**Kick-off: carton palletizing cell for small packing halls**

Small packing halls still stack cartons by hand at the end of the line. They have no space for a conventional palletizer, and the lifting wears people out. We will offer them a collaborative palletizing robot cell with its own infeed conveyor. Plan for 100 a year.

**What it handles**
- Cartons of 400 x 300 x 195 mm and 520 x 270 x 198 mm, up to 25 kg, eight a minute.
- The customers' pallet, 1,350 x 800 x 140 mm, stacked to 2.2 m above the floor, pallet included.
- The packing line hands cartons over 545 mm above the floor.

**Site**
- Indoors, 5 to 40 °C, with cardboard dust.
- Single-phase 230 V, 3.5 kW at most, and works air at 6 bar.
- The station, without its conveyor, ships ready assembled with the arm on. The crate measures 2.5 x 1.25 x 1.7 m (length, width, height) inside.
- Station and conveyor together weigh no more than 700 kg.

**Behaviour**
- No carton may fall when power, air or a hose fails.
- People work next to it without a fence. Automatic motion must stop before they come within reach.
- Customers will fit grippers of their own, so the arm ends in an ISO 9409-1-63-4-M6 face.

**Cost**
Production cost is to stay under 20,000 euros, conveyor included.

**Who makes it**
We are a general machine builder with machining, sheet metal, fabrication, painting, electrical and assembly departments. Within a day's drive we have foundries, forges, plastics and rubber moulders, extruders, gear cutters, spring makers, tube benders, grinders and electronics assemblers. Catalogue drive and pneumatic parts come through the usual dealers.

## Design

**1. What the far corner of the pallet asks**

The pallet stands beside the base. Its farthest 400 x 300 carton is centred 1,115 mm from the arm's vertical axis. To clear its neighbours in the top layer, that carton passes over them with its top at about 2,430 mm. The longest pick is the 520 mm carton at the conveyor's end, 1,447 mm out. The arm gets links of 830 and 705 mm and a wrist offset of 145 mm, 1,680 mm in all.

**2. Tall stack, low crate: the shoulder has to move**

- *Fixed pedestal.* The shoulder axis would have to sit at 1,626 mm or higher. The joint cap above it would then end at 1,779 mm, and the crate allows 1,700.
- *Longer arm on a lower pedestal.* With the shoulder at 1,547 mm, the highest that the crate allows, and 100 mm of reach in hand, it needs about 165 mm more length. That pushes the stretched shoulder load past 1,000 N m.
- *Lifting column, 600 mm stroke.* Chosen. Lowered, the shoulder axis is at 1,362 mm and the highest cap at 1,515 mm. Raised by 400 mm, the arm reaches both the top far corner and the longest pick with about 1,432 of its 1,535 mm span. The lift need only move between layers.

**3. Holding 176 kg up without a counterweight**

- The column, arm and gripper weigh an estimated 151 kg. With a carton that is 176 x 9.81 = 1,730 N, against 2,500 N rated.
- A 750 W servo drives a 25 x 10 ball screw through a 2:1 toothed belt. A counterweight would add mass and fill the cabinet.
- The load turns the screw with at most 1,730 x 0.010 / 2π = 2.8 N m. A 6 N m brake on the screw itself holds it if the belt breaks.
- Coming down at 150 mm/s returns at most 260 W. A 300 W resistor on the steel deck takes it.
- The column is 160 x 160 x 8 steel tube, chosen for stiffness. Under 950 N m its bending moves the cups about 0.3 mm.
- Four size 25 blocks, 140 mm apart in height, guide it. The stretched arm's moment alone loads each with 950 / (2 x 0.14) = 3.4 kN.
- Parked, the arm plate is 11 mm above the roof. In a cycle the lift stays 120 mm up or more, which leaves 123 mm under the safety edge for a hand. Below that it creeps at 10 mm/s.

**4. Six joints in three sizes**

A finished arm of this payload would use up most of the cost target, so we build our own joints around catalogue gears, frameless motors and brakes. Loads are for 25 kg on a level gripper with the arm stretched. They are estimates to be tested.

| Joint | Needs | Rated / peak | Brake at output |
|---|---|---|---|
| J2 | 950 N m | 1,000 / 1,400 | 8 x 160 = 1,280 |
| J3 | 390 N m | 500 / 800 | 4 x 160 = 640 |
| J4 | 53 N m | 87 / 160 | 2.5 x 100 = 250 |

- The carton alone gives J2 25 x 9.81 x 1.68 = 412 N m. J1 uses J2's joint, and J5 and J6 use J4's.
- J4 to J6 take complete gear units with their own bearing. The units that J1 to J3 would need are wider than the housings. These joints use component sets behind a separate crossed roller bearing.
- J1 turns at most about 140° between pick and pallet. At 120°/s, two swings take 2.3 s of the 7.5 s cycle, plus acceleration.

**5. Links that are light and cheap to vary**

The links are 6061 tubes, 110 x 5 and 95 x 4, butt-welded to turned adapters. At J2's peak of 1,400 N m the upper tube sees 1,400,000 / 41,400 = 34 MPa, against a yield of about 105 MPa beside the weld. The welds' fatigue life at eight cartons a minute isn't shown; it has to be calculated, and may ask for a thicker tube. Cast links would need two more large patterns.

**6. Gripping from above only**

A side clamp needs room that the neighbouring cartons occupy, so the gripper uses suction. It has 36 cups of 40 mm in two separate bars. The cup field is 250 x 265 mm and lies within both cartons, though with only 2.5 mm to spare on each side of the 270 mm one. How closely the guides must centre that carton has to be worked out. At only 0.3 bar of vacuum, one bar holds 18 x 1,257 x 0.03 = 680 N. A carton of 245 N that hangs on one bar alone, 67.5 mm off its centre, needs about 245 x 132.5 / 65 = 500 N.

- Each bar has its own ejector with a non-return valve, so a burst hose shuts the vacuum in. Release valves stay closed without current.
- The regulator is set to 5 bar, which leaves 1 bar of the works air for itself and the filter. Valves and tubes take an estimated 0.8, so 4.2 bar reach the ejectors. Cartridges rated at 6 bar would be 1.8 short, so these are rated at 4 bar, with 120 L/min each.
- If the works air fails, the pressure switch reports it at 4.5 bar. From there down to 2.5 bar, the 5 L receiver gives 5 x 2 = 10 L. Both ejectors use at most 4 L/s, so it lasts 2.5 s. Setting the carton down takes an estimated 2.4 s.

**7. A base that leaves the pallet its place**

The base is 580 mm wide beside the pallet and spreads to a 1,100 mm crossbar behind it. The tipping line passes about 370 mm from the column. Station and carton, an estimated 575 kg, resist with 575 x 9.81 x 0.37 = 2.1 kN m against 0.95 kN m from the stretched arm at rest. What a hard stop of J1 adds with the arm raised is still to be calculated, and decides whether the station must be anchored. Hollow sections keep the mass down, and the hollow jack screws also take floor anchors.

**8. Leads inside, air outside**

Two power wires and a bus cable run through the joints' 15 mm bores. Two 8 mm air tubes don't fit beside them, so they run in a conduit along the links. An energy chain behind the lift feeds both. The joint motors run on 48 V, and moves are planned to 60 A, which is 2.9 kW, or to 45 A, which is 2.2 kW, while the lift or the conveyor runs.

**9. Stopping for people**

The joints have no safety-rated limit of force or speed. Two sockets therefore take scanners or light curtains, and the safety relay permits automatic work only while both report a free field. Three emergency stops act on the same relay.

**Making it, at 100 a year**

- Housings and caps: A356 sand castings, 700 of each a year from a few patterns. These numbers don't repay die-casting tools. Bores and faces are machined.
- Flanges, casings, shafts: turned.
- Base and lift: sawn and laser-cut S235, welded. The column's seats are milled after welding, the rails' seats once the upright has its gussets.
- Cabinet: 2 mm DC01, laser-cut, bent, powder-coated.
- Conveyor frame: 304 sheet and tube.
- Vacuum bars: one 6063 extrusion, as the chamber and ejector duct run their full length.
- Bought: gears, motors, bearings, brakes, screw, rails, switchgear, rollers, pneumatics.

**Assembly and service**

1. Weld the base; fit castors and jack screws.
2. Bolt down the lift frame; fit rails, then the screw on its bridge, shimmed parallel to the rails.
3. Lower the column over the screw.
4. Set the equipped cabinet on the deck and close the lift's panels.
5. Build each joint on the bench, with its leads ending in a keyed plug.
6. Join joints and links, screw them, then ream and dowel. Hoist the upper arm into its foot on the column, then add the forearm.
7. Fit gripper, conduit and conveyor.

For service, a joint's board and plug are under its cap, behind four screws. The switchgear is behind one door.

**Check against the brief**

The model that follows doesn't yet have the buffer and the scanners that this list asks for, and mustn't be released without them.

- 25 kg: not shown. Holding it on a level gripper leaves only 5% in hand at J2, and that on estimated masses. The parts have to be weighed; if J2 needs more than its 1,000 N m, forearm or gripper must become lighter. The average load over a cycle, with acceleration, is to be tested. With the gripper turned sideways J2 reaches about 1,050 N m and J4 about 150 N m, over their ratings and under their peaks. Palletizing doesn't need that pose.
- Eight a minute: to be tested.
- Both cartons, 2.2 m stack: reach met, with about 100 mm of span in hand. In the lower layers next to the cabinet the wrist would strike its wall in the usual pose, so the arm has to fold over its shoulder and come in from the far side. These paths are to be tested.
- Hand-over at 545 mm: met (roller axis 515 + radius 30).
- Crate: met, at 2,185 x 1,100 x 1,515 mm with the upper arm level and the forearm hanging behind the cabinet.
- 700 kg: met, 620 kg estimated.
- 230 V, 3.5 kW: to be tested. The arm's 2.9 kW, the lift's 0.26 and the conveyor's 0.2 would make nearly 3.4 kW before losses, so the controller holds the arm to 2.2 kW while either of the others runs. That makes 2.7 kW. The arm alone may still take 2.9, which leaves 0.6 for losses and the 24 V supply.
- 6 bar air: to be tested. By the estimate above, 4.2 bar reach ejectors that need 4. The receiver's 2.5 s are only 0.1 more than setting down takes, and the ejectors must still hold 0.3 bar of vacuum at their end.
- No dropped carton: missed in a long power cut, when the arm can't set its carton down and the hall's air runs out too. Otherwise to be tested, since leaky board decides how long the trapped vacuum holds. A buffer on the 48 V and 24 V supplies must carry the arm through setting down; its size, place and cost have to be worked out.
- Stopping for people: missed by the station alone. The cell's builder must add and set up the scanners. As we offer the whole cell, that is our task: safety scanners must come with it, their fields set from the measured stopping time, people's walking speed and the reach of robot and person, and they add to the cost. Their number and places have to be worked out, as the pallet and its stack hide part of the floor from a scanner on the base.
- ISO 9409-1-63-4-M6: met in screws (four M6 on 63 mm), pilot (40), pin (6) and outside (80). A face 88 mm across would take the same screws, but no gripper that centres on the outside, so the flange's nose is turned to the standard's 80.
- Dust and temperature: to be tested. Joints have lip seals and cap gaskets, the cabinet filter grilles.
- 20,000 euros: not costed. Own joints, sand castings and welded steel serve it. Before release, a priced parts list must show it, buffer and scanners included.

design.py (build123d, millimetres) builds the pieces and their assembly, and ends with product, the parts list, where each made piece names the folder of its shop programs. Its other words: bodies: what moves as one, the first standing still; joins: how the copies of a body hold; joints: a tree, each at 0 in the pose drawn; stops: copies that meet at the end of a range; couples: gears, screws, belts and cables; cables: drawn only; order: each copy with the way it comes from, and how far; show: about six seconds of the product at work; beside: lies by the product; yearly: how many are made in a year; spec: the ratings, loads, sizes and flows of such a product; drives: what moves each axis; tools: tool points with their payload; tolerances: datums, sizes and fits that matter, by piece. Part 1 of 6:

FILE: design.py
"""Collaborative palletizing station: base, cabinet, lifting column, six-axis arm, suction gripper and infeed conveyor."""

from collections import namedtuple
from math import acos, asin, atan2, cos, degrees, hypot, pi, radians, sin, tan
from types import SimpleNamespace

from build123d import *


# ---------------------------------------------------------------- sizes

# Base. x runs from the cabinet's front face toward the conveyor.
DECK_Z, DECK_T, BASE_W, BASE_GAP = 160, 10, 580, 10
NOSE_T = 10
CROSSBAR_X, CROSSBAR, CROSSBAR_L, CROSSBAR_WALL = 1955, 150, 1100, 5
RAIL_W, RAIL_WALL = 80, 4
BEARER_XS, BEARER_W, BEARER_H, BEARER_WALL = (110, 1850), 120, 50, 8
CASTOR_Y, CASTOR_HOLES, CASTOR_WHEEL, CASTOR_LIFT = 140, 60, 75, 3
PAD_W, PAD_T = 60, 20
BRACKET, BRACKET_T, BRACKET_HOLES, BRACKET_Z = (80, 72), 30, 40, 50
JACK, JACK_THREAD, JACK_PAD, JACK_BORE, JACK_H = (16, 1.5), 30, (28, 6), 9, 108  # the hollow screw in each floor bracket
DECK_SIDE_XS, DECK_SIDE_Y, DECK_SIDE_HOLE = (237, 447), 216, 10
LEAD_HOLE, LEAD_X, LEAD_Y = 20, 1350, -20  # the way of the conveyor's leads, under the deck and through the crossbar
FRONT_BRACKET_Y, REAR_BRACKET_Y = 250, 500
PLINTH, PLINTH_X0, PLINTH_X1, PLINTH_BOLT_XS = 20, 45, 1365, (200, 700, 1220)
RAIL_H = DECK_Z - DECK_T - BASE_GAP
SPAN = BASE_W - 2 * RAIL_W

# Cabinet
SHEET, BEND_R, SEAM = 2, 2, 2
CABINET_L, CABINET_W, ROOF_Z, BEVEL = 1380, 320, 1160, 30
KNEE_Z, SLOPE = 874, 39
SEAM_XS = (872, 1146)
SHELL_SCREW_XS, MIDDLE_SCREW_X, REAR_SCREW_XS = (60, 452, 848), 120, (1170, 1350)
GRILLE, GRILLE_CUT, FRONT_GRILLE_Z, SIDE_GRILLE = 150, 124, 292, (640, 1044)
PANEL_HOLE, ISOLATOR_Z, INLET_Z, INLET_D = 22.3, 662, 208, 16
SCREEN_AT, SCREEN_L, SCREEN_W, SCREEN_RIM = 290, 240, 300, 16
BUTTONS_AT, BUTTON_YS, RESET_Y, STOP_Y = 85, (-104, -60, -16), 32, 90
RELEASE_KEY = (760, 1000)
LAMP_X, RESET_X, LAMP_Y = 555, 455, 90
DOOR_X0, DOOR_X1, DOOR_Z0, DOOR_Z1, DOOR_GAP, DOOR_LIP = 100, 820, 210, 900, 3, 16
HINGE_ZS, HINGE_T, HINGE_HOLE, HINGE_PITCH, LATCH = (320, 790), 6, 18, 30, (135, 555)
BACKPLATE_L, BACKPLATE_H, BACKPLATE_T, BOSS_H, BOSS_INSET = 690, 660, 2.5, 15, 20
LEDGE_Y, LEDGE_W, LEDGE_T, LEDGE_LAP, COLUMN_GAP = 120, 30, 5, 30, 4
REGULATOR_Z, VALVE_Z, REAR_FOOT = 640, 400, 25
MAIN_EARTH, EARTH_Z, DOOR_EARTH_SPAN, PANEL_EARTH_X, DECK_EARTH = (80, 260), 480, 30, 915, ((100, 0), (1345, 100))
HINGE_POST, SEAM_POST, POST_LAP, SEAM_POST_Z = (60, 20, 2), (30, 15, 2), 10, 285  # tubes behind the four upright seams; the middle panels lie on them
RECEIVER, RECEIVER_AT, RECEIVER_OFF, RECEIVER_FEET = (114, 560), (-58, 860), 68, 300  # 5 litres, inside the rear wall
GUARD_SOCKET_YS, GUARD_SOCKET_Z = (-45, 5), 272
HALF_W, SCREW_Z = CABINET_W / 2, DECK_Z + PLINTH / 2
CREST_X = (ROOF_Z - SHEET - KNEE_Z) / tan(radians(SLOPE))
MIDDLE_X, MIDDLE_L = sum(SEAM_XS) / 2, SEAM_XS[1] - SEAM_XS[0] - SEAM

# Lift; all but the arm plate and the junction box lies in the cabinet
ARM_X, STROKE = 1020, 600
COLUMN, COLUMN_WALL, COLUMN_Z, PLATE_Z, PLATE_T = 160, 8, 380, 1171, 20
CLEAT, CLEAT_XS, CLEAT_PROUD, NUT_PLATE_T = (25, 23, 120), (-40, 40), 3, 19.5
FOOT_SEAT, WORK_LIFT = 1, 120  # depth of the arm's milled seat; the lowest height in a cycle, which leaves room for a hand under the arm plate
SAFETY_EDGE, EDGE_LEAD, EDGE_GROMMET = 8, (130, -70), 10
CARRIAGE_Z, CARRIAGE_H, GUIDE_H, GUIDE_Y, BLOCK_ZS, BLOCK_HOLES, BLOCK_W, BLOCK_SEAT = 290, 230, 40, 110, (335, 475), 35, 48, 2
LIFT_W, SOLE_X0, SOLE_X1, SOLE_BOLT_XS, SOLE_BOLT_Y = 270, 810, 1320, (850, 1280), 98
UPRIGHT_TOP, GUSSET_Y, GUSSET_T, GUSSET_FOOT, GUSSET_HEAD = 1153, 122, 12, 130, 30
GUIDE_Z, GUIDE_L, GUIDE_PITCH, GUIDE_END, GUIDE_RAIL, GUIDE_SEAT = 250, 880, 60, 20, (23, 22), 1
BRIDGE_Z, BRIDGE_T, BRIDGE_X0, BRIDGE_X1, BRIDGE_W, LEG_T, LEG_X0 = 230, 9.5, 940, 1135, 150, 20, 815
SHIM_T, SHIM_L = 2.5, 30
SERVO_PLATE_L, SERVO_PLATE_T, SLOT_PITCH, SLOT_TRAVEL = 110, 6, 70, 10
BELT_SPAN, BELT_Z, BELT_W, PULLEY_TEETH, BELT_PITCH = 149, 216, 15, (20, 40), 5
SCREW_D, SCREW_LEAD, SCREW_TOP, NUT_D, NUT_CIRCLE, NUT_FLANGE = 25, 10, 1045, 40, 51, 12
SUPPORT_D, SUPPORT_CIRCLE, SUPPORT_FLANGE, SERVO, SERVO_PILOT, SERVO_CIRCLE = 57, 70, 15, 80, 70, 90
BRAKE_SEAT_H, BRAKE_SEAT_SINK = 19, 9
LOWER_BUFFER, UPPER_BUFFER, BUFFER_H, BUFFER_Y, LUG_W, LUG_L, LUG_T = 40, 30, 15, 30, 60, 54, 18
SWITCH_ZS, SWITCH_GAP = (400, 1108), 2  # while the lower switch sees the carriage, the arm plate is within 120 of the roof, and the lift only creeps
BOX_X0, BOX_X1, BOX_W, BOX_TOP, GLAND = 1126, 1316, 180, 1238, (1200, 1215)
LOOP_X, LOOP_Y, LOOP_Z, SADDLE_ZS, SADDLE_H = 1275, 52, 430, (800, 460), 16
RISER, RISER_WALL, RISER_L, RISER_TAB, TAB_LAP = 50, 2, 680, (8, 66, 80), 30
RESISTOR, RESISTOR_FOOT, RESISTOR_AT = (215, 60, 30), (18, 2), (520, 20)  # the lift drive's braking resistor lies on the deck, which takes its heat
# Plus, minus, bus, air and the safety edge's lead: diameter, radius and angle in the entry seal, and lane in the energy chain
LOOP = ((7, 8, 190, -4.5), (7, 8, 110, 3), (6, 8, 35, 10), (10, 8, 290, -13.5), (4, 0, 0, 15.5))
AIR_MAIN, AIR_BRANCH, MANIFOLD_Y = 10, 8, -50
SOLE_Z = DECK_Z + PLATE_T
CARRIAGE_X = ARM_X + COLUMN / 2
CARRIAGE_GAP = GUIDE_H - GUIDE_SEAT - BLOCK_SEAT
UPRIGHT_X = CARRIAGE_X + PLATE_T + CARRIAGE_GAP
BRIDGE_TOP, SERVO_Z, PLATE_TOP = BRIDGE_Z + SHIM_T + BRIDGE_T, BRIDGE_Z + SERVO_PLATE_T, PLATE_Z + PLATE_T
LUG_Z, NUT_Z, RISER_Z = CARRIAGE_Z + CARRIAGE_H + STROKE + BUFFER_H, COLUMN_Z - NUT_PLATE_T, PLATE_Z - RISER_L
SEAT_Z = BRIDGE_TOP + SUPPORT_FLANGE
LIFT_BRAKE = SimpleNamespace(hub=23, casing=104, brake=84, brake_h=30, shield_screw=4, shield_circle=95, board=None, z_brake=SEAT_Z + BRAKE_SEAT_H)
LIFT_BRAKE.z_top = LIFT_BRAKE.z_brake + LIFT_BRAKE.brake_h

# Arm
UPPER_ARM, FOREARM = 830, 705
SWING, RISE, DROP = -18, 35, 53
UPPER_TUBE, FORE_TUBE = (110, 5), (95, 4)  # outside, wall
COLLAR = 26
WELD_LAND, LIP_L, LIP_T, LIP_PLAY = 1, 8, 3, 0.5  # the root face of each tube's butt weld, and its backing lip
UPPER_BANDS, FORE_BANDS, CONDUIT_D, UPPER_LIFT, FORE_LIFT = (232, 663), (171, 573), 22, 33, 20
FOOT, FOOT_T, FOOT_H, FOOT_BOLTS, FOOT_PIN_Y, FOOT_CABLE_Z = 200, 20, 72, 164, 84, 32
M20 = (20, 1.5)  # the thread of the foot's gland and of the tool socket
JOINT_GAP, PLAY, CAP_SCREW_ANGLE, CAP_WALL, CAP_DRAFT = 2, 0.05, 57, 4, 1.5
TOOL_D, TOOL_STEP, TOOL_NOSE, TOOL_H = 112, 38, 80, 58
TOOL_CIRCLE, TOOL_PILOT = 63, 40  # ISO 9409-1-63-4-M6
CABLE_TUBE, CABLE_BORE, SHAFT_BORE, RING_SEAT, TUBE_BEARING = 18, 15, 21, 26, (17, 23, 4)
BOARD_HOLE, BOARD_NOTCH, DRIVE_T, BOARD_T = 22, 9.5, 2, 1.6  # the drive boards are thicker than the encoders', for their screw terminals
POST_CIRCLE, POST_ANGLES, POST_H, POST_HOLE = 84, (75, 180, 285), 10, 3.2
MOSFET_OFFSET, MOSFET_H, GAP_PAD, HEAT_POST = (3.5, 14.2), 2.3, (21, 10, 2.5), 14
RACE_SCREWS, FLEX_SCREWS, ABUTMENT, CLAMP_T, SPLINE_PILOT_H, SPOT_FACE = 16, 8, 4, 8, 4, 1.5
NIP = 0.2  # a clamped bearing ring, up to 0.1 under its width, stands so far out of its seat: the screws press the ring, not the housings
RETAINER_T, RETAINER_RIM, RETAINER_SCREWS, FLEX_PLATE_R = 3, 9, 4, 2.5
SPLINE_TURN = 7  # turns a hat unit's screws clear of the radial screws and dowels
PULL_THREAD = {5: 3, 6: 4, 8: 5}  # in the dowels of each size, DIN 7979 D
DOWEL_OVER, REAMER_UNDER = 0.01, 0.02  # these dowels are m6, and their holes are reamed with a stock undersize reamer, to P7

# The arm's leads: two power wires and the bus cable, each with its lane in the bores and in the plugs
TRUNK, WIRE = 6, 4
BORE_LANES, PLUG_LANES = {"plus": (-1.6, 3.3), "minus": (-1.6, -3.3), "bus": (4.3, 0)}, {"plus": 1, "minus": 0, "bus": -1}
# Keyed plug pairs: thickness, width, length of each half, height of the leads over its back, and their pitch
Plug = namedtuple("Plug", "name t w length lift pitch")
TRUNK_PLUG, WRIST_PLUG = Plug("Trunk", 14, 26, 18, 11, 7.5), Plug("Wrist", 8, 16, 14, 4, 4.5)
STRAP_T, STRAP_W = 1, 4

# The two drive boards: diameter, flat, screw holes of the motor's and the supply's terminals, and where terminals and sockets lie
# Ring lugs with their screw stand 14 above a board, mated plugs 10 and capacitors 13; the caps leave 21 and more.
Board = namedtuple("Board", "name d flat hole lugs phases sockets")
WRIST_BOARD = Board("Drive board", 100, 42, 3.2, {"plus": 4.3, "minus": 3.2}, {"U": (-33, 13), "V": (-33, -23), "W": (-8, 20)},
                    {"plus": (34, 12), "minus": (23.5, 3), "tube bus": (18, -9.5), "port bus": (35, -9.5), "brake": (-25, 37), "encoder": (-21, -37)})
LARGE_BOARD = Board("Large drive board", 124, 54, 4.3, {"minus": 4.3, "wrist": 4.3}, {"U": (-42, 11), "V": (-42, -29), "W": (22.5, 18)},
                    {"plus": (42, 3.5), "minus": (28, -9.5), "wrist": (19, 4.5), "tube bus": (22, -23.5), "port bus": (39, -23.5), "brake": (-30, 47), "encoder": (-24, -43)})


def motor_levels(j):
    """Adds the levels behind the gear: z runs from the housing's open end toward its cap, x toward its side port."""
    j.z_seat = j.z_flange + j.flange
    j.z_room = j.z_seat + j.shoulder
    j.z_front = j.z_hub = j.z_seat - 4 - j.bearing[2]
    j.z_step = j.z_front + 0.3
    j.z_stator = j.z_seat + 4
    j.z_shield = j.z_stator + j.stack + j.lead_hole + 2
    j.z_rear = j.z_stator + j.stack + 3 if j.cup else j.z_shield - 2
    j.z_brake = j.z_rear + j.bearing[2] + 3
    j.z_top = j.z_brake + j.brake_h
    j.z_end = j.z_top + POST_H - 2.5
    j.z_board = j.z_top + 2 * POST_H + BOARD_T
    j.z_strap = j.z_brake + 3 if j.cup else j.z_top - 4
    j.shield_circle = (j.casing + j.stator) / 2
    j.lead_turn = (0.5 - j.gear_first) * 360 / j.gear_count
    return j


def hat_joint(**sizes):
    """A joint round a hat-type gear unit, which brings its own output bearing."""
    j = SimpleNamespace(cup=0, gear_bolt=sizes["bolt"], gear_count=sizes["count"], gear_first=0.5, z_tube=0, **sizes)
    j.z_race = j.web + j.spline_w
    j.z_brim = j.z_race + j.race_w
    j.z_flange = j.z_brim + j.brim
    j.z_cam = j.z_disc = j.web + 4
    j.z_rim = j.z_race - 1
    return motor_levels(j)


def cup_joint(**sizes):
    """A joint round a cup-type component set, behind a crossed roller bearing of its own."""
    j = SimpleNamespace(race_w=sizes["race"][2], **sizes)
    j.z_carrier = j.web + j.race_screw - 1
    j.z_race = j.z_carrier + 5
    j.z_clamp = j.z_race + j.race_w
    j.z_boss = j.z_clamp + 4
    j.z_spline = j.z_boss + j.cup
    j.z_flange = j.z_spline + j.spline_w
    motor_levels(j)
    j.z_tube, j.z_cam, j.z_disc, j.z_rim = j.z_boss - 16, j.z_spline - 2, j.z_spline + 2, j.z_flange - 2
    return j


# Rated and peak torque are at most the lesser of the gear's limit (for average and for repeated peak torque) and the motor's torque (three times that at peak) x ratio x 0.75.
# The gears have their catalogue sizes: cup sets 50 (1096 and 1534 N m) and 40 (586 and 841 N m), and hat unit 25.
# The first two lines of each size are the shell; the lines below them are the drive
LARGE = cup_joint(name="Large", d=186, bulge=20, step=30, centre=98, seam=180, cap=70, port=160, face=116, cap_screw=4,
                  wall=6, socket=144, spigot=18, hollow=110, track=150, bore=174, bolt=6, count=12, dowel=8, dowel_turn=0, dowel_depth=12.5, port_dowel=20, port_screw=20, web=10,
                  race=(120, 150, 16), race_screw=5, carrier_circle=162, inner=100, clamp_screw=45,
                  gear=127, spline=170, spline_w=22, spline_pilot=135, outer=150, gear_bolt=8, gear_count=16, gear_first=0, gear_screw=60,
                  cup=41, boss=(40, 80, 8), flex_circle=60, flex_plate=(83, 8), flex_screw=(14, 40), flange=8, shoulder=16,
                  casing=132, stator=120, rotor=82, stack=50, lead=4, lead_hole=10, bearing=(35, 55, 10), hub=33, rotor_seat=40, brake=104, brake_h=20, shield_screw=3,
                  board=LARGE_BOARD, plug=TRUNK_PLUG, ratio=160, rated=1000, peak=1400, speed=120)
MEDIUM = cup_joint(name="Medium", d=164, bulge=16, step=18, centre=76, seam=152, cap=72, port=146, face=103, cap_screw=4,
                   wall=5, socket=130, spigot=17, hollow=98, track=136, bore=152, bolt=5, count=12, dowel=6, dowel_turn=0, dowel_depth=11.5, port_dowel=16, port_screw=20, web=8,
                   race=(90, 130, 16), race_screw=4, carrier_circle=144, inner=80, clamp_screw=40,
                   gear=102, spline=135, spline_w=17, spline_pilot=110, outer=120, gear_bolt=6, gear_count=16, gear_first=0.5, gear_screw=50,
                   cup=34, boss=(32, 64, 7), flex_circle=50, flex_plate=(68, 7), flex_screw=(10, 35), flange=8, shoulder=12,
                   casing=106, stator=94, rotor=64, stack=40, lead=3, lead_hole=7, bearing=(35, 55, 10), hub=33, rotor_seat=40, brake=92, brake_h=18, shield_screw=3,
                   board=LARGE_BOARD, plug=TRUNK_PLUG, ratio=160, rated=500, peak=800, speed=120)
SMALL = hat_joint(name="Small", d=120, bulge=26, step=6, centre=60, seam=115, cap=45, port=104, face=83, cap_screw=3,
                  wall=4.5, socket=92, spigot=15, hollow=64, track=98, bore=110, bolt=4, count=8, dowel=5, dowel_turn=-9, dowel_depth=10.5, port_dowel=16, port_screw=16, web=7,
                  gear=63, spline=85, spline_w=13, race_w=18, brim=3, outer=102, inner=76, gear_screw=35, flange=7, shoulder=12,
                  casing=92, stator=76, rotor=47, stack=22, lead=3, lead_hole=7, bearing=(30, 42, 7), hub=28, rotor_seat=33, brake=92, brake_h=16, shield_screw=3,
                  board=WRIST_BOARD, plug=WRIST_PLUG, ratio=100, rated=87, peak=160, speed=180)
EMPTY = SimpleNamespace(**{**vars(MEDIUM), "name": "Elbow", "cap": 37, "board": None})  # the medium shell at the elbow, with its low cap

# Gripper
STEM, STEM_L, STEM_FLANGE_T = 42, 178, 10
STEM_WALL, STEM_BORE, STEM_NECK, STEM_TAPER = 6, 24, 14, (3, 6)  # the tube's wall, and each flange's bore and weld neck
GRIP_PLATE, GRIP_PLATE_T, GRIP_SCREW_XS, GRIP_SCREW_YS = (150, 220), 8, (-60, 60), (40, 95)
BAR_L, BAR_W, BAR_H, END_T, GASKET_T, GASKET_SET = 232, 134, 48, 10, 1, 0.8
BAR_Y, BAR_ROOF, BAR_FLOOR, BAR_SIDE, BAR_LUG, BAR_RIB = 67.5, 5, 6, 3, 10, 17  # walls
DUCT_D, DUCT_Z, INLET_X, EJECTOR_L, EJECTOR_HEAD, BACKING_T = 22, -17, 98, 196, 10, 2
DUCT_LEAD, DUCT_LEAD_ANGLE = 2, 20  # leads the ejector's O-rings into either end of the duct, to ISO 3601-2
VACUUM_SWITCH, RELEASE_VALVE = (90, -40), (90, 40)
CUP_D, CUP_H, CUP_PITCH, CUP_ROWS = 40, 44, (42, 45), (6, 3)
G18, G14 = (9.73, 0.907), (13.16, 1.337)  # pipe threads: diameter, pitch

# Conveyor, pallet and cartons
CONVEYOR_X, CONVEYOR_W, SIDE_Z0, SIDE_Z1, SIDE_T, SIDE_FLANGES = 2183, 530, 440, 560, 3, (50, 26)
ROLLERS, ROLLER_PITCH, ROLLER_D, ROLLER_Z = 14, 130, 60, 515
GROOVE_YS, GROOVE_ROOT, ROUND_BELT, DRIVEN_ROLLER = (200, 180, 160), 46, 6, 3
STOP_Z, STOP_SET, END_SCREW_ZS = 612, 24, (465, 505)
LEG, LEG_WALL, LEG_INSET, LEG_Z, LEG_PLUG, BRACE, BRACE_Z = 50, 2, 52, 70, 12, 40, 220
TRAY_W, TRAY_Z, TRAY_YS, MOTOR_Z, MOTOR_FEET = 160, 285, (-220, 240), 365, (100, 120)
POST_PITCH, POST_Z, POST_OUT, ROD_Z, FENCE_X0, FENCE_X1, FENCE_Y = 650, 520, 52, 598, 2390, 3635, 215
FLARE_X, FLARE, FLARE_R = 3260, 15, 200  # the guides' lead-in opens to the bed's width at their narrowest setting
GUARD_XS, GUARD_TOP = (3640, 4000), 632
TIE_X, TIE_W, TIE_T, TIE_PAD = 2020, 80, 4, (30, 12)
STOP_BOX, STOP_BOX_X, STOP_BOX_Z = (68, 68, 54), 765, 480  # an emergency stop at the infeed, and one on the far side by the pick point
PALLET, PALLET_AT, PALLET_CELLS = (1350, 800, 140), (1120, -705), (10, 10)
CARTON, CARTON_AT, LONG_CARTON, LONG_CARTON_AT = (400, 300, 195), (1490, -510), (520, 270, 198), (2605, -430)
CONVEYOR_L = ROLLERS * ROLLER_PITCH
CONVEYOR_MID = CONVEYOR_X + CONVEYOR_L / 2
ROLLER_XS = [CONVEYOR_X + (k + 0.5) * ROLLER_PITCH for k in range(ROLLERS)]
LEG_XS, LEG_Y = (CONVEYOR_X + LEG_INSET, CONVEYOR_X + CONVEYOR_L - LEG_INSET), (CONVEYOR_W - LEG) / 2

# Screws by thread size
PITCH = {3: 0.5, 4: 0.7, 5: 0.8, 6: 1, 8: 1.25, 10: 1.5, 12: 1.75, 14: 2, 16: 2}
CLEAR = {3: 3.4, 4: 4.5, 5: 5.5, 6: 6.6, 8: 9, 10: 11, 12: 13.5, 14: 15.5, 16: 17.5}
HEAD = {3: 5.5, 4: 7, 5: 8.5, 6: 10, 8: 13, 10: 16, 12: 18, 14: 21, 16: 24}
KEY = {3: 2.5, 4: 3, 5: 4, 6: 5, 8: 6, 10: 8, 12: 10, 14: 12, 16: 14}
SUNK_HEAD, SUNK_DEPTH = 2.24, 0.3
HUB_PRESS, BEARING_PRESS = 0.04, 0.01  # interference of shafts in hubs and in bearings

# ---------------------------------------------------------------- holes, sections and patterns

X, Y, Z = Vector(1, 0, 0), Vector(0, 1, 0), Vector(0, 0, 1)
BASED = (Align.CENTER, Align.CENTER, Align.MIN)
HUNG = (Align.CENTER, Align.CENTER, Align.MAX)
SIDES = (-1, 1)

# A hole: where it starts, its way in, diameter, depth, tapped length and pitch, countersink, and "through", "blind", "reamed" or "flat".
Bore = namedtuple("Bore", "at along d depth thread pitch sink kind", defaults=(0, 0, 0, "through"))
# A bent sheet: its section lies in plane and runs through corners, with the metal on the left.
Fold = namedtuple("Fold", "plane corners thickness radius")


def clear(at, along, size, depth):
    return Bore(Vector(at), along, CLEAR[size], depth)


def sunk(at, along, size, depth):
    return Bore(Vector(at), along, CLEAR[size], depth, sink=SUNK_HEAD * size + 2 * SUNK_DEPTH)


def tapped(at, along, size, depth, pitch=0):
    return Bore(Vector(at), along, size, depth, depth, pitch or PITCH[size])


def blind(at, along, size, thread):
    return Bore(Vector(at), along, size, thread + 3 * PITCH[size], thread, PITCH[size], kind="blind")


def plain(at, along, d, depth, kind="through"):
    return Bore(Vector(at), along, d, depth, kind=kind)


def drill(holes):
    """Cuts the holes into the part that is being built."""
    tools = []
    for h in holes:
        r, over = h.d / 2, 0 if h.kind == "flat" else 0.5
        core = r - h.pitch / 2
        wall = [(h.sink / 2 + over, -over), (r, h.sink / 2 - r)] if h.sink else [(r, -over)]
        if h.kind == "blind":
            wall += [(r, h.thread), (core, h.thread)] * bool(h.thread) + [(core, h.depth), (0, h.depth + 0.6 * core)]
        elif h.kind == "reamed":
            wall += [(r, h.depth + 1), (0, h.depth + 1 + 0.6 * r)]
        else:
            wall += [(r, h.depth + over), (0, h.depth + over)]
        section = Face(Wire.make_polygon([(a, 0, b) for a, b in [(0, -over), *wall]]))
        tools.append(Solid.revolve(section, 360, Axis.Z).moved(Plane(h.at, z_dir=h.along).location))
    add(tools, mode=Mode.SUBTRACT)


def polar(r, angle, z=0):
    return Vector(r * cos(radians(angle)), r * sin(radians(angle)), z)


def circle(d, count, z=0, first=0.0):
    """Points on a bolt circle; first is the first one's angle, in pitches."""
    return [polar(d / 2, (k + first) * 360 / count, z) for k in range(count)]


def corners(length, width, z=0, centre=(0, 0)):
    return [Vector(centre[0] + a * length / 2, centre[1] + b * width / 2, z) for a in SIDES for b in SIDES]


def chamfered(profile):
    """The points (r, z) of a turned profile; a third number breaks that corner by so much."""
    points = []
    for k, (r, z, *edge) in enumerate(profile):
        here = Vector(r, z)
        for other in (profile[k - 1], profile[(k + 1) % len(profile)]) if edge else ():
            point = here + (Vector(*other[:2]) - here).normalized() * edge[0]
            points.append((point.X, point.Y))
        points += [(r, z)] * (not edge)
    return points


def half_section(profile):
    """The sketch of a turned profile, to be revolved about z."""
    return Face(Wire.make_polygon([(r, 0, z) for r, z in chamfered(profile)]))


def ring(inside, outside, z0, z1, *edge):
    return half_section([(inside / 2, z0, *edge), (outside / 2, z0, *edge), (outside / 2, z1, *edge), (inside / 2, z1, *edge)])


def bent_section(fold):
    """The sketch of a bent sheet, to be extruded along its bends."""
    near = [Vector(c) for c in fold.corners]
    lefts = [Z.cross((b - a).normalized()) for a, b in zip(near, near[1:])]
    far = [p + (m + n) * (fold.thickness / (1 + m.dot(n))) for p, m, n in zip(near, [lefts[0], *lefts], [*lefts, lefts[-1]])]
    face = Face(Wire.make_polygon(near + far[::-1]))
    for k in range(1, len(near) - 1):
        outer, inner = (near[k], far[k]) if lefts[k - 1].cross(lefts[k]).Z > 0 else (far[k], near[k])
        for point, radius in ((outer, fold.radius + fold.thickness), (inner, fold.radius)):
            face = face.fillet_2d(radius, [face.vertices().sort_by_distance(point)[0]])
    return face.moved(fold.plane.location)


def make_box_tube(width, height, wall, length, holes=()):
    """A sawn length of hollow section, along z from 0."""
    with BuildPart() as tube:
        with BuildSketch():
            RectangleRounded(width, height, 2 * wall)
            RectangleRounded(width - 2 * wall, height - 2 * wall, wall, mode=Mode.SUBTRACT)
        extrude(amount=length)
        if holes:
            drill(holes)
    return tube.part


def make_round_tube(d, wall, length, holes=()):
    with BuildPart() as tube:
        revolve(ring(d - 2 * wall, d, 0, length), Axis.Z)
        if holes:
            drill(holes)
    return tube.part


def make_bar(width, height, length, holes=()):
    """A sawn length of flat or square bar, along z from 0."""
    with BuildPart() as bar:
        Box(width, height, length, align=BASED)
        if holes:
            drill(holes)
    return bar.part


# ---------------------------------------------------------------- arm: shells


def oval(j, inset, z):
    """The housing's and cap's outline at height z: the barrel and its bulge, opposite the port."""
    with BuildSketch(Plane.XY.offset(z)) as outline:
        with Locations((-j.bulge / 2, 0)):
            SlotCenterToCenter(j.bulge, j.d - 2 * inset)
    return outline.sketch


def port_plane(j):
    """The side port's face: z points out of it, x toward the cap."""
    return Plane((j.face, 0, j.centre), x_dir=Z, z_dir=X)


def cap_screw_points(j, z):
    r = j.d / 2 - j.cap_screw - 2.5
    return [polar(r, s * CAP_SCREW_ANGLE, z) for s in SIDES] + [polar(r, 180 + s * CAP_SCREW_ANGLE, z) - X * j.bulge for s in SIDES]


def radial_points(j, d, z, skip=()):
    """Where the radial screws of a joint of size j meet a wall of diameter d, each with its way in."""
    return [(p + Z * z, -p.normalized()) for k, p in enumerate(circle(d, j.count, first=0.5)) if k not in skip]


def socket_holes(j, d, socket, z, skip=()):
    return [sunk(p, way, j.bolt, (d - socket) / 2 + 1) for p, way in radial_points(j, d, z, skip)]


def dowel_holes(j, d, depth, z, hand=1):
    """Two radial dowels between the screws, not opposite each other. Their holes are reamed through both pieces once these are screwed together,
    and end blind in the spigot, so that no chip falls in"""
    ways = [polar(1, hand * (k * 360 / j.count + j.dowel_turn)) for k in (j.count // 4, 5 * j.count // 8)]
    return [plain(way * d / 2 + Z * z, -way, j.dowel - REAMER_UNDER, depth, "reamed") for way in ways]


def socket_dowels(j, d, socket, z, hand=1):
    return dowel_holes(j, d, (d - socket) / 2 + 1, z, hand)


def in_port(j, holes):
    plane = port_plane(j)
    return [h._replace(at=plane.from_local_coords(h.at), along=plane.from_local_coords(h.along) - plane.origin) for h in holes]


def port_holes(j):
    return in_port(j, socket_holes(j, j.port, j.socket, -j.spigot / 2))


def port_dowels(j):
    return in_port(j, socket_dowels(j, j.port, j.socket, -j.spigot / 2))


def zero_mark(j):
    """A drilled dimple; a joint is mastered with it over the first dowel of its output"""
    angle = 90 + j.dowel_turn
    return plain(polar(j.d / 2 - 1, angle, 3), polar(-1, angle), 3, 0.5, "blind")


def gear_points(j, z):
    return circle(j.outer, j.gear_count, z, j.gear_first)


def shoulder_holes(j):
    """A hat unit is screwed to the shoulder from the output's side; a cup gear, whose bearing covers that side, from the cap's."""
    return [(clear if j.cup else tapped)(p, Z, j.gear_bolt, j.shoulder + 1) for p in gear_points(j, j.z_seat)]


def spot_faces(j):
    return [plain(p, -Z, HEAD[j.gear_bolt] + 3, SPOT_FACE, "flat") for p in gear_points(j, j.z_room) if j.cup and j.board]


def rim_holes(j):
    return [blind(p, -Z, j.cap_screw, 10) for p in cap_screw_points(j, j.seam)]


UNDER_PORT = (0, MEDIUM.count - 1)  # the elbow's end has no room for these two screws


def elbow_holes():
    return socket_holes(MEDIUM, MEDIUM.d - 2, MEDIUM.bore, MEDIUM.spigot / 2, UNDER_PORT)


def elbow_dowels():
    return socket_dowels(MEDIUM, MEDIUM.d - 2, MEDIUM.bore, MEDIUM.spigot / 2, hand=-1)


def housing_holes(j):
    return port_holes(j) + rim_holes(j) + (shoulder_holes(j) + [zero_mark(j)] if j.board else elbow_holes())


def housing_dowels(j):
    return port_dowels(j) + ([] if j.board else elbow_dowels())


def cap_boss(j):
    return 1.5 * j.cap_screw + 0.5


def housing_skin(j):
    """The outside of a housing: oval barrel, round neck below the bulge, side port."""
    neck, far = j.d / 2 - 1, j.d / 2 + j.bulge + 5
    with BuildPart() as skin:
        extrude(oval(j, 0, 0), j.seam)
        ledge = [(neck, -1), (far, -1), (far, j.step + (far - neck) * tan(radians(15))), (neck, j.step)]
        revolve(half_section(ledge), Axis.Z, mode=Mode.SUBTRACT)
        with BuildSketch(port_plane(j)):
            Circle(j.port / 2)
        extrude(amount=-j.face)
    return skin.part


def housing_room(j, stock=0):
    """The inside of a housing, with so much stock left in its bores. The leads of motor and brake pass its shoulder in a notch."""
    with BuildPart() as room:
        with BuildSketch(port_plane(j)):
            Circle(j.socket / 2 - 2.5)
        extrude(amount=-j.face)
        with BuildSketch(Plane.XY.offset(j.step + j.wall + 10)):
            add(oval(j, j.wall, 0))
            Rectangle(j.d, 0.8 * j.d, align=(Align.MAX, Align.CENTER), mode=Mode.INTERSECT)
        extrude(amount=j.z_room - j.step - j.wall - 10)
        Cylinder(j.bore / 2 + j.wall, j.z_room, align=BASED, mode=Mode.SUBTRACT)
        extrude(oval(j, j.wall, j.z_room), j.seam - j.z_room)
        with Locations(cap_screw_points(j, j.seam)):
            Cylinder(cap_boss(j), 6 * j.cap_screw, align=HUNG, mode=Mode.SUBTRACT)
        seat, way = j.bore / 2 - stock, j.casing / 2 + 1.5 - stock
        revolve(half_section([(0, 0), (seat, 0), (seat, j.z_seat - stock), (way, j.z_seat - stock), (way, j.z_room + 1), (0, j.z_room + 1)]), Axis.Z)
        with BuildSketch(Plane.XY.offset(j.z_seat - stock)):
            RectangleRounded(j.bore / 2 - 3, 4 * j.lead, 3, rotation=j.lead_turn, align=(Align.MAX, Align.CENTER))
        extrude(amount=j.shoulder + stock + 1)
    return room.part


def make_housing(j):
    """The T-shaped casting of every joint. At the elbow it holds no drive, and the forearm plugs into its end."""
    with BuildPart() as housing:
        add(housing_skin(j))
        add(housing_room(j), mode=Mode.SUBTRACT)
        revolve(half_section([(0, 0), (j.bore / 2 + 0.5, 0), (j.bore / 2 - 0.5, 1), (0, 1)]), Axis.Z, mode=Mode.SUBTRACT)
        socket = half_section([(0, 0), (j.socket / 2 + 0.5, 0), (j.socket / 2, -0.5), (j.socket / 2, -j.spigot - 1), (0, -j.spigot - 1)])
        revolve(socket.moved(port_plane(j).location), Axis(port_plane(j).origin, X), mode=Mode.SUBTRACT)
        drill(housing_holes(j) + housing_dowels(j))
        if spot_faces(j):
            drill(spot_faces(j))
    return housing.part


CAP_LUG, CAP_SCREW_L = 7, 16  # the cap's screws bear this far above its rim


def cap_holes(j):
    return [clear(p, Z, j.cap_screw, CAP_LUG) for p in cap_screw_points(j, 0)]


def cap_groove(j):
    return HEAD[j.cap_screw] / 2 + 1.5


def cap_skin(j):
    """A drafted oval with a groove down to each screw and two oval panels in its top."""
    with BuildPart() as skin:
        extrude(oval(j, 0, 0), j.cap, taper=CAP_DRAFT)
        fillet(skin.edges().group_by(Axis.Z)[-1], 3)
        for p, angle in zip(cap_screw_points(j, CAP_LUG), [s * CAP_SCREW_ANGLE + half for half in (0, 180) for s in SIDES]):
            with BuildSketch(Plane(p, x_dir=polar(1, angle), z_dir=Z)):
                with Locations((6, 0)):
                    SlotCenterToCenter(12, 2 * cap_groove(j))
            extrude(amount=j.cap, taper=-CAP_DRAFT, mode=Mode.SUBTRACT)
        with BuildSketch(Plane.XY.offset(j.cap)):
            with Locations([(-j.bulge / 2, s * round(0.135 * j.d)) for s in SIDES]):
                SlotOverall(round(0.7 * j.d), round(0.2 * j.d))
        extrude(amount=-1.2, taper=30, mode=Mode.SUBTRACT)
    return skin.part


def heat_posts(j):
    """The tips of the posts that take the heat of each MOSFET pair into the cap; only the large board's current needs them"""
    tip = j.z_board + DRIVE_T + MOSFET_H + GAP_PAD[2] - j.seam - GASKET_SET
    return [Vector(x, y, tip) + Vector(MOSFET_OFFSET) for x, y in LARGE_BOARD.phases.values() if j.board is LARGE_BOARD]


def make_gap_pad():
    """Drawn as pressed, from 4 thick."""
    with BuildPart() as pad:
        Box(*GAP_PAD, align=HUNG)
    return pad.part


def cap_room(j):
    boss = cap_groove(j) + CAP_WALL
    with BuildPart() as room:
        extrude(oval(j, CAP_WALL, 0), j.cap - CAP_WALL - 1, taper=CAP_DRAFT)
        with Locations(cap_screw_points(j, 0)):
            Cone(boss, boss + j.cap * tan(radians(CAP_DRAFT)), j.cap, align=BASED, mode=Mode.SUBTRACT)
        fillet([e for e in room.edges() if e.bounding_box().max.Z > 1 and e.bounding_box().size.Z > 1], 3)
        fillet(room.edges().group_by(Axis.Z)[-1], 2)
        for tip in heat_posts(j):
            height = j.cap - CAP_WALL - 1 - tip.Z
            root = HEAT_POST / 2 + height * tan(radians(CAP_DRAFT))
            post = half_section([(0, 0), (HEAT_POST / 2, 0), (root, height, 2), (root + 3, height), (root + 3, height + 1), (0, height + 1)])
            revolve(post.moved(Pos(tip)), Axis(tip, Z), mode=Mode.SUBTRACT)
    return room.part


def make_cap(j):
    with BuildPart() as cap:
        add(cap_skin(j))
        add(cap_room(j), mode=Mode.SUBTRACT)
        drill(cap_holes(j))
    return cap.part


def make_cap_gasket(j):
    """Stuck on the cap's rim; the cap's screws squeeze it by a fifth"""
    with BuildSketch() as opening:
        add(oval(j, CAP_WALL, 0))
        with Locations(cap_screw_points(j, 0)):
            Circle(cap_boss(j), mode=Mode.SUBTRACT)
    with BuildPart() as gasket:
        with BuildSketch():
            add(oval(j, 0, 0))
            add(opening.sketch, mode=Mode.SUBTRACT)
            with Locations(cap_screw_points(j, 0)):
                Circle(CLEAR[j.cap_screw] / 2, mode=Mode.SUBTRACT)
        extrude(amount=GASKET_T)
    return gasket.part


# Link adapters: the joint size that they plug into, their spigot and collar, their tube, and the screws that they lack.
Adapter = namedtuple("Adapter", "size spigot collar tube skip", defaults=((),))
SHOULDER_ADAPTER = Adapter(LARGE, LARGE.socket, LARGE.port, UPPER_TUBE)
ELBOW_ADAPTER = Adapter(MEDIUM, MEDIUM.socket, MEDIUM.port, UPPER_TUBE)
FOREARM_ADAPTER = Adapter(MEDIUM, MEDIUM.bore, MEDIUM.d - 6, FORE_TUBE, UNDER_PORT)
WRIST_ADAPTER = Adapter(SMALL, SMALL.socket, SMALL.port, FORE_TUBE)
UPPER_TUBE_L = UPPER_ARM - LARGE.face - MEDIUM.face - 2 * COLLAR
FORE_TUBE_L = FOREARM - MEDIUM.centre - SMALL.face - 2 * COLLAR


def spigot_wall(j):
    return (j.socket - j.hollow) / 2


def adapter_profile(a):
    """Spigot, collar, and a stub that is bevelled for a butt weld through the tube's whole wall; the lip under the weld backs its root."""
    tube, wall = a.tube
    spigot, hollow, depth = (a.spigot - PLAY) / 2, a.spigot / 2 - spigot_wall(a.size), a.size.spigot
    bevel, lip = wall - WELD_LAND, tube / 2 - wall - LIP_PLAY
    return [(hollow, -depth), (spigot, -depth, 1), (spigot, 0), (a.collar / 2, 0, 0.5), (a.collar / 2, 8), (tube / 2, 20), (tube / 2, COLLAR - bevel), (tube / 2 - bevel, COLLAR),
            (lip, COLLAR), (lip, COLLAR + LIP_L, 1), (lip - LIP_T, COLLAR + LIP_L), (lip - LIP_T, 14), (hollow, 0)]


def adapter_holes(a):
    return [tapped(p, way, a.size.bolt, spigot_wall(a.size) + 0.5) for p, way in radial_points(a.size, a.spigot, -a.size.spigot / 2, a.skip)]


def adapter_dowels(a):
    return dowel_holes(a.size, a.spigot, a.size.dowel_depth, -a.size.spigot / 2)


def make_adapter(a):
    with BuildPart() as adapter:
        revolve(half_section(adapter_profile(a)), Axis.Z)
        drill(adapter_holes(a) + adapter_dowels(a))
    return adapter.part


FOOT_NECK, FOOT_BORE, FOOT_CORNER = LARGE.d - 2, LARGE.socket - 8, 12
FOOT_BOLT_HOLES = [clear(p, -Z, 12, FOOT_T) for p in corners(FOOT_BOLTS, FOOT_BOLTS, FOOT_T)]
FOOT_PINS = [Vector(0, FOOT_PIN_Y), Vector(-FOOT_PIN_Y, 0)]
FOOT_PIN_HOLES = [plain(FOOT_PINS[0], Z, 8, 12, "reamed")]
FOOT_SLOT, FOOT_SLOT_DEPTH, FOOT_SLOT_TURN = (10, 8), 9, 45  # the second dowel's slot points at the first, and only keeps the foot from turning
FOOT_PORT = tapped((FOOT_NECK / 2, 0, FOOT_CABLE_Z), -X, M20[0], 26, M20[1])._replace(sink=22)  # the gland's O-ring seats in its countersink
FOOT_SIDE_HOLES = socket_holes(LARGE, FOOT_NECK, LARGE.socket, FOOT_H - LARGE.spigot / 2) + [FOOT_PORT]
FOOT_DOWELS = socket_dowels(LARGE, FOOT_NECK, LARGE.socket, FOOT_H - LARGE.spigot / 2)


def make_foot():
    with BuildPart() as foot:
        with BuildSketch():
            RectangleRounded(FOOT, FOOT, FOOT_CORNER)
        extrude(amount=FOOT_T)
        Cylinder(FOOT_NECK / 2, FOOT_H, align=BASED)
        socket, floor = LARGE.socket / 2, FOOT_H - LARGE.spigot - 1
        inside = [(0, 0), (FOOT_BORE / 2, 0), (FOOT_BORE / 2, floor), (socket, floor), (socket, FOOT_H - 0.5), (socket + 0.5, FOOT_H), (0, FOOT_H)]
        revolve(half_section(inside), Axis.Z, mode=Mode.SUBTRACT)
        drill(FOOT_BOLT_HOLES + FOOT_PIN_HOLES + FOOT_SIDE_HOLES + FOOT_DOWELS)
        with BuildSketch():
            with Locations(FOOT_PINS[1]):
                SlotOverall(*FOOT_SLOT, rotation=FOOT_SLOT_TURN)
        extrude(amount=FOOT_SLOT_DEPTH, mode=Mode.SUBTRACT)
    return foot.part


TOOL_FLOOR, TOOL_RECESS, TOOL_BORE = -32, 6 - TOOL_H, M20[0] - M20[1]
TOOL_FLANGE_PROFILE = [(TOOL_PILOT / 2, -TOOL_H, 0.5), (TOOL_NOSE / 2, -TOOL_H, 1), (TOOL_NOSE / 2, -TOOL_STEP), (TOOL_D / 2, -TOOL_STEP, 3), (TOOL_D / 2, 0, 0.5),
                       (SMALL.socket / 2, 0, 0.5), (SMALL.socket / 2, -SMALL.spigot - 1), (42, -SMALL.spigot - 1), (42, TOOL_FLOOR), (TOOL_BORE / 2, TOOL_FLOOR),
                       (TOOL_BORE / 2, TOOL_RECESS), (TOOL_PILOT / 2, TOOL_RECESS)]
TOOL_PIN = polar(TOOL_CIRCLE / 2, 0)
TOOL_FACE_HOLES = ([blind(p, Z, 6, 12) for p in circle(TOOL_CIRCLE, 4, -TOOL_H, 0.5)]
                   + [plain(TOOL_PIN - Z * TOOL_H, Z, 6, 8, "reamed"), tapped(Z * TOOL_RECESS, Z, M20[0], TOOL_FLOOR - TOOL_RECESS, M20[1])])
TOOL_SIDE_HOLES = socket_holes(SMALL, TOOL_D, SMALL.socket, -SMALL.spigot / 2)
TOOL_DOWELS = socket_dowels(SMALL, TOOL_D, SMALL.socket, -SMALL.spigot / 2)


def make_tool_flange():
    with BuildPart() as flange:
        revolve(half_section(TOOL_FLANGE_PROFILE), Axis.Z)
        drill(TOOL_FACE_HOLES + TOOL_SIDE_HOLES + TOOL_DOWELS)
    return flange.part


# ---------------------------------------------------------------- arm: the drive in each joint


def output_profile(j):
    """Spigot for the next housing, track for the seal, seat for the cable tube; between them the pilot for a hat unit, or the seats for output bearing and flexspline."""
    spigot, end, seat = (j.socket - PLAY) / 2, -JOINT_GAP - j.spigot, CABLE_TUBE / 2 + 0.025
    if j.cup:
        race, boss, pilot, top = (j.race[0] + BEARING_PRESS) / 2, j.boss[1] / 2 + 1, (j.boss[0] - PLAY) / 2, j.z_boss + 4
        hub = [(j.track / 2, -JOINT_GAP, 1), (j.track / 2, j.web, 1), (race + ABUTMENT, j.web), (race + ABUTMENT, j.z_race), (race, j.z_race), (race, j.z_clamp - NIP, 0.5),
               (boss, j.z_clamp - NIP), (boss, j.z_boss, 0.5), (pilot, j.z_boss), (pilot, top, 0.5)]
    else:
        pilot, top = (j.gear + 4 - PLAY) / 2, j.web + 2
        hub = [(j.track / 2, -JOINT_GAP), (j.track / 2, j.web, 1), (pilot, j.web), (pilot, top, 0.5)]
    return [(j.hollow / 2, end), (spigot, end, 1), (spigot, -JOINT_GAP), *hub, (seat, top, 0.5), (seat, j.z_tube), (CABLE_BORE / 2, j.z_tube), (CABLE_BORE / 2, -2, 1.2), (j.hollow / 2, -2)]


def spline_points(j, z):
    return circle(j.inner, j.count, z, SPLINE_TURN * j.count / 360)


def output_face_holes(j):
    if j.cup:
        size, length = j.flex_screw
        return ([blind(p, -Z, size, length - j.boss[2] - j.flex_plate[1] + 1.5 * PITCH[size]) for p in circle(j.flex_circle, FLEX_SCREWS, j.z_boss)]
                + [clear(p, -Z, j.race_screw, j.z_clamp + 2) for p in circle(j.inner, RACE_SCREWS, j.z_clamp - NIP)])
    end = -JOINT_GAP - j.spigot
    return ([plain(p, Z, HEAD[j.bolt] + 1, -end, "flat") for p in spline_points(j, end)]
            + [clear(p, Z, j.bolt, j.web) for p in spline_points(j, 0)])


def output_side_holes(j):
    return [tapped(p, way, j.bolt, spigot_wall(j) + 0.5) for p, way in radial_points(j, j.socket, -JOINT_GAP - j.spigot / 2)]


def output_dowels(j):
    return dowel_holes(j, j.socket, j.dowel_depth, -JOINT_GAP - j.spigot / 2)


def make_output_flange(j):
    with BuildPart() as flange:
        revolve(half_section(output_profile(j)), Axis.Z)
        drill(output_face_holes(j))
        drill(output_side_holes(j) + output_dowels(j))
    return flange.part


def carrier_profile(j):
    """Holds the output bearing's split outer ring, and clamps it against the gear casing, which it doesn't reach itself."""
    outside, seat, end = (j.bore - PLAY) / 2, j.race[1] / 2 + 0.01, j.z_clamp - NIP
    return [(seat - ABUTMENT, j.z_carrier), (outside, j.z_carrier, 0.5), (outside, end, 0.5), (seat, end, 0.5), (seat, j.z_race), (seat - ABUTMENT, j.z_race)]


def carrier_holes(j):
    return [clear(p, Z, j.race_screw, j.z_clamp - NIP - j.z_carrier) for p in circle(j.carrier_circle, RACE_SCREWS, j.z_carrier)]


def make_bearing_carrier(j):
    with BuildPart() as carrier:
        revolve(half_section(carrier_profile(j)), Axis.Z)
        drill(carrier_holes(j))
    return carrier.part


def clamp_holes(j):
    return [tapped(p, Z, j.race_screw, CLAMP_T) for p in circle(j.inner, RACE_SCREWS)]


def make_clamp_ring(j):
    """Clamps the output bearing's inner ring on the output flange; it bears on the ring, and is half as thick as that is wide."""
    with BuildPart() as clamp:
        with BuildSketch():
            Circle(j.race[0] / 2 + ABUTMENT)
            Circle(j.boss[1] / 2 + 1.5, mode=Mode.SUBTRACT)
        extrude(amount=CLAMP_T)
        drill(clamp_holes(j))
    return clamp.part


def gear_casing_profile(j):
    """Surrounds the flexspline, from the output bearing to the pilot of the circular spline."""
    outside, inside, relief, pilot = (j.bore - PLAY) / 2, j.gear / 2 + 2, j.race[1] / 2 - ABUTMENT, j.spline_pilot / 2 + 0.02
    floor = j.z_spline - SPLINE_PILOT_H - 0.5
    return [(relief, j.z_clamp), (outside, j.z_clamp, 0.5), (outside, j.z_spline, 0.5), (pilot, j.z_spline, 0.5), (pilot, floor), (inside, floor), (inside, j.z_clamp + 1), (relief, j.z_clamp + 1)]


def gear_casing_holes(j):
    thread = j.gear_screw - (j.z_room - SPOT_FACE - j.z_spline) + 2 * PITCH[j.gear_bolt]
    return ([blind(p, Z, j.race_screw, 11) for p in circle(j.carrier_circle, RACE_SCREWS, j.z_clamp)]
            + [blind(p, -Z, j.gear_bolt, thread) for p in gear_points(j, j.z_spline)])


def make_gear_casing(j):
    with BuildPart() as casing:
        revolve(half_section(gear_casing_profile(j)), Axis.Z)
        drill(gear_casing_holes(j))
    return casing.part


def casing_profile(j):
    """Nose, which is a hat unit's pilot; flange; seats for the stator and the front bearing, which has a lip behind it and its retainer in front."""
    seat, flange = j.bearing[1] / 2, (j.bore - PLAY) / 2
    nose = seat + RETAINER_RIM if j.cup else (j.gear - 2 - PLAY) / 2
    front, lip, floor = j.z_front + NIP, j.z_front + j.bearing[2], j.z_seat - 2
    return [(seat, front, 0.5), (nose, front, 0.5), (nose, j.z_flange), (flange, j.z_flange, 0.5), (flange, j.z_seat, 0.5), (j.casing / 2, j.z_seat),
            (j.casing / 2, j.z_shield, 0.5), (j.stator / 2 + 0.02, j.z_shield, 0.5), (j.stator / 2 + 0.02, j.z_stator), (j.stator / 2 - 3, j.z_stator),
            (j.stator / 2 - 3, floor), (seat - 2, floor), (seat - 2, lip), (seat, lip)]

def retainer_points(bearing, z):
    return circle(bearing[1] + RETAINER_RIM, RETAINER_SCREWS, z, 0.5)


def retainer_holes(bearing):
    return [sunk(p, Z, 3, RETAINER_T) for p in retainer_points(bearing, 0)]


def make_bearing_retainer(bearing):
    """Clamps the front bearing's outer ring, so that it takes the wave generator's thrust both ways."""
    with BuildPart() as retainer:
        with BuildSketch():
            Circle(bearing[1] / 2 + RETAINER_RIM)
            Circle(bearing[1] / 2 - 2, mode=Mode.SUBTRACT)
        extrude(amount=RETAINER_T)
        drill(retainer_holes(bearing))
    return retainer.part


def shield_points(j, z):
    return circle(j.shield_circle, 4, z, 0.5)


def casing_flange_holes(j):
    return ([clear(p, Z, j.gear_bolt, j.flange) for p in gear_points(j, j.z_flange)]
            + [tapped(p, Z, 3, j.z_seat - 2 - p.Z) for p in retainer_points(j.bearing, j.z_front + NIP)])


def casing_rim_holes(j):
    return [blind(p, -Z, j.shield_screw, 11) for p in shield_points(j, j.z_shield)]


def lead_hole(j):
    return plain(polar(-j.casing / 2, j.lead_turn, j.z_stator + j.stack + j.lead_hole / 2), polar(1, j.lead_turn), j.lead_hole, (j.casing - j.stator) / 2 + 0.5)


def make_motor_casing(j):
    with BuildPart() as casing:
        revolve(half_section(casing_profile(j)), Axis.Z)
        drill(casing_flange_holes(j) + casing_rim_holes(j) + [lead_hole(j)])
    return casing.part


def shield_profile(j):
    seat, front, pilot = j.bearing[1] / 2, j.z_shield - 2, j.stator / 2
    boss = [(seat + 3, j.z_rear, 0.5), (seat + 3, front)] * (j.z_rear < front)
    return [(seat, j.z_rear, 0.5), *boss, (pilot, front, 0.5), (pilot, j.z_shield), (j.casing / 2, j.z_shield), (j.casing / 2, j.z_brake, 0.5),
            (seat - 2, j.z_brake), (seat - 2, j.z_brake - 2), (seat, j.z_brake - 2)]


def shield_holes(j):
    return [clear(p, -Z, j.shield_screw, j.z_brake - j.z_shield) for p in shield_points(j, j.z_brake)]


def make_end_shield(j):
    with BuildPart() as shield:
        revolve(half_section(shield_profile(j)), Axis.Z)
        drill(shield_holes(j))
    return shield.part


FLAT, EDGE, TUBE_MOUTH = 1, 0.4, 0.4  # depth of the flats that drive wave generator and brake disc; the broken edges of bought rings, and of the cable tubes' bore


def shaft_profile(j, stock=0):
    """Seats for wave generator, front bearing, rotor, rear bearing, brake disc and encoder ring, and inside for the cable tube's bearing; stock is left where it is ground.

    The wave generator's hub is pressed on until it holds the front bearing's inner ring against the collar.
    """
    hub, seat, rotor, bore = (j.hub + HUB_PRESS) / 2 + stock, (j.bearing[0] + BEARING_PRESS) / 2 + stock, j.rotor_seat / 2 - 0.02, SHAFT_BORE / 2
    collar, steady, floor = j.z_front + j.bearing[2], TUBE_BEARING[1] / 2 + 0.01, j.z_end - TUBE_BEARING[2] - 0.5
    return [(bore, j.z_cam), (hub, j.z_cam, 0.5 + stock), (hub, j.z_step), (seat, j.z_step, 0.3 + stock), (seat, collar), (rotor + 1.3, collar), (rotor + 1.3, j.z_stator), (rotor, j.z_stator),
            (rotor, j.z_rear, 0.5), (seat, j.z_rear), (seat, j.z_brake + 1, 0.3 + stock), (hub, j.z_brake + 1), (hub, j.z_top + 1.5, 0.3 + stock), (RING_SEAT / 2 - 0.02, j.z_top + 1.5),
            (RING_SEAT / 2 - 0.02, j.z_end, 0.3), (steady, j.z_end, 0.3), (steady, floor), (bore, floor)]


def disc_hub(j):
    return j.z_brake + 1, j.z_top + 1.5


def shaft_flats(j):
    return [(j.z_cam, j.z_step), disc_hub(j)]


def make_rotor_shaft(j):
    with BuildPart() as shaft:
        revolve(half_section(shaft_profile(j)), Axis.Z)
        for z0, z1 in shaft_flats(j):
            with Locations((j.hub / 2, 0, z0)):
                Box(2 * FLAT, j.hub, z1 - z0, align=BASED, mode=Mode.SUBTRACT)
    return shaft.part


def make_felt_ring():
    """Keeps the gear's grease out of the gap between rotor shaft and cable tube; squeezed by a quarter."""
    with BuildPart() as felt:
        revolve(ring(CABLE_TUBE, SHAFT_BORE + 1, 0, 4), Axis.Z)
    return felt.part


def cable_tube_profile(j):
    """Bonded in the output flange; its other end is turned down for a bearing and for the output's encoder ring."""
    journal, shoulder, end = (TUBE_BEARING[0] + BEARING_PRESS) / 2, j.z_end - TUBE_BEARING[2], round(j.z_board - 2.5)
    return [(CABLE_BORE / 2, j.z_tube), (CABLE_TUBE / 2, j.z_tube), (CABLE_TUBE / 2, shoulder), (journal, shoulder), (journal, end, 0.3), (CABLE_BORE / 2, end, TUBE_MOUTH)]


def make_cable_tube(j):
    with BuildPart() as tube:
        revolve(half_section(cable_tube_profile(j)), Axis.Z)
    return tube.part


def post_points(z):
    return [polar(POST_CIRCLE / 2, angle, z) for angle in POST_ANGLES]


def make_drive_board(size):
    """The round servo drive under each cap; its flat lets the cables from the port pass, the wrist board's notches the small cap's screws."""
    with BuildPart() as board:
        with BuildSketch():
            Circle(size.d / 2)
            with Locations((size.flat, 0)):
                Rectangle(size.d, size.d, align=(Align.MIN, Align.CENTER), mode=Mode.SUBTRACT)
            Circle(BOARD_HOLE / 2, mode=Mode.SUBTRACT)
            if size is WRIST_BOARD:
                with Locations(cap_screw_points(SMALL, 0)[:2]):
                    Circle(BOARD_NOTCH, mode=Mode.SUBTRACT)
            with Locations(post_points(0)):
                Circle(POST_HOLE / 2, mode=Mode.SUBTRACT)
            with Locations(*size.phases.values()):
                Circle(size.hole / 2, mode=Mode.SUBTRACT)
            for lug, hole in size.lugs.items():
                with Locations(size.sockets[lug]):
                    Circle(hole / 2, mode=Mode.SUBTRACT)
        extrude(amount=DRIVE_T)
    return board.part


def d_bore(d, z0, z1):
    """Cuts a bore with one flat, and a lead-in at each end, into the part that is being built."""
    with BuildSketch(Plane.XY.offset(z0)) as bore:
        Circle(d / 2)
        with Locations((d / 2, 0)):
            Rectangle(2 * FLAT, d, mode=Mode.SUBTRACT)
    extrude(bore.sketch, z1 - z0, mode=Mode.SUBTRACT)
    for z, way in ((z0, 1), (z1, -1)):
        revolve(half_section([(0, z), (d / 2 + EDGE, z), (d / 2 - FLAT, z + way * (EDGE + FLAT)), (0, z + way * (EDGE + FLAT))]), Axis.Z, mode=Mode.SUBTRACT)


def make_circular_spline(j):
    with BuildPart() as spline:
        teeth, recess = j.gear / 2 + 0.1, j.gear / 2 + 2
        revolve(half_section([(recess, j.web, 0.3), (j.spline / 2, j.web), (j.spline / 2, j.z_race), (teeth, j.z_race), (teeth, j.web + 2.5), (recess, j.web + 2.5)]), Axis.Z)
        drill([clear(p, Z, j.bolt, j.spline_w) for p in spline_points(j, j.web)])
    return spline.part


def race_profile(j, side):
    """The line between the crossed roller bearing's rings, with its V for the rollers."""
    r, z = (j.inner + j.outer) / 4 + side * 0.05, j.z_race + j.race_w / 2
    return [(r, j.z_race + (side > 0)), (r, z - 3), (r + 3, z), (r, z + 3), (r, j.z_brim - 2 * (side < 0))]


def inner_ring_holes(j):
    return [tapped(p, Z, j.bolt, j.race_w - 2) for p in spline_points(j, j.z_race)]


def make_inner_ring(j):
    with BuildPart() as race:
        revolve(half_section([(j.gear / 2 + 1.5, j.z_brim - 2), (j.gear / 2 + 1.5, j.z_race), *race_profile(j, -1)]), Axis.Z)
        drill(inner_ring_holes(j))
    return race.part


def make_outer_ring(j):
    with BuildPart() as race:
        outside = (j.bore - PLAY) / 2
        revolve(half_section([(outside, j.z_brim), (outside, j.z_race + 1), *race_profile(j, 1)]), Axis.Z)
        drill([clear(p, Z, j.bolt, j.race_w) for p in circle(j.outer, j.count, j.z_race, 0.5)])
    return race.part


def make_flexspline(j):
    with BuildPart() as hat:
        tube, brim = j.gear / 2, (j.bore - PLAY) / 2
        revolve(half_section([(tube - 1, j.web + 3), (tube, j.web + 3), (tube, j.z_brim), (brim, j.z_brim), (brim, j.z_flange), (tube - 1, j.z_flange, EDGE)]), Axis.Z)
        drill([clear(p, Z, j.bolt, j.brim) for p in circle(j.outer, j.count, j.z_brim, 0.5)])
    return hat.part


def make_cup_spline(j):
    """The circular spline of a component set; it stands still."""
    with BuildPart() as spline:
        teeth, pilot, front = j.gear / 2 + 0.1, j.spline_pilot / 2, j.z_spline - SPLINE_PILOT_H
        revolve(half_section([(teeth, front), (pilot, front, EDGE), (pilot, j.z_spline), (j.spline / 2, j.z_spline, EDGE), (j.spline / 2, j.z_flange, EDGE), (teeth, j.z_flange)]), Axis.Z)
        drill([clear(p, Z, j.gear_bolt, j.spline_w) for p in gear_points(j, j.z_spline)])
    return spline.part


def cup_holes(j):
    return [clear(p, -Z, j.flex_screw[0], j.boss[2]) for p in circle(j.flex_circle, FLEX_SCREWS, j.z_boss + j.boss[2])]


def make_cup_flexspline(j):
    with BuildPart() as cup:
        tube, bore, boss, floor = j.gear / 2, j.boss[0] / 2, j.boss[1] / 2, j.z_boss + j.boss[2]
        revolve(half_section([(bore, j.z_boss, EDGE), (boss, j.z_boss), (boss, floor - 1), (tube, floor - 1), (tube, j.z_flange - 1), (tube - 1, j.z_flange - 1, EDGE), (tube - 1, floor), (bore, floor)]), Axis.Z)
        drill(cup_holes(j))
    return cup.part


def flex_plate_profile(j):
    """A spigot in the flexspline's bore, and a face that rounds away from the diaphragm within the boss's diameter."""
    pilot, rim, floor = (j.boss[0] - PLAY) / 2, j.flex_plate[0] / 2, j.z_boss + j.boss[2]
    top, bore = floor + j.flex_plate[1], j.boss[0] / 2 - 4
    return [(bore, floor - 2), (pilot, floor - 2, 0.5), (pilot, floor), (rim - FLEX_PLATE_R, floor), (rim, floor + FLEX_PLATE_R), (rim, top, 0.5), (bore, top)]


def flex_plate_holes(j):
    return [h._replace(at=h.at + Z * j.flex_plate[1], depth=j.flex_plate[1]) for h in cup_holes(j)]
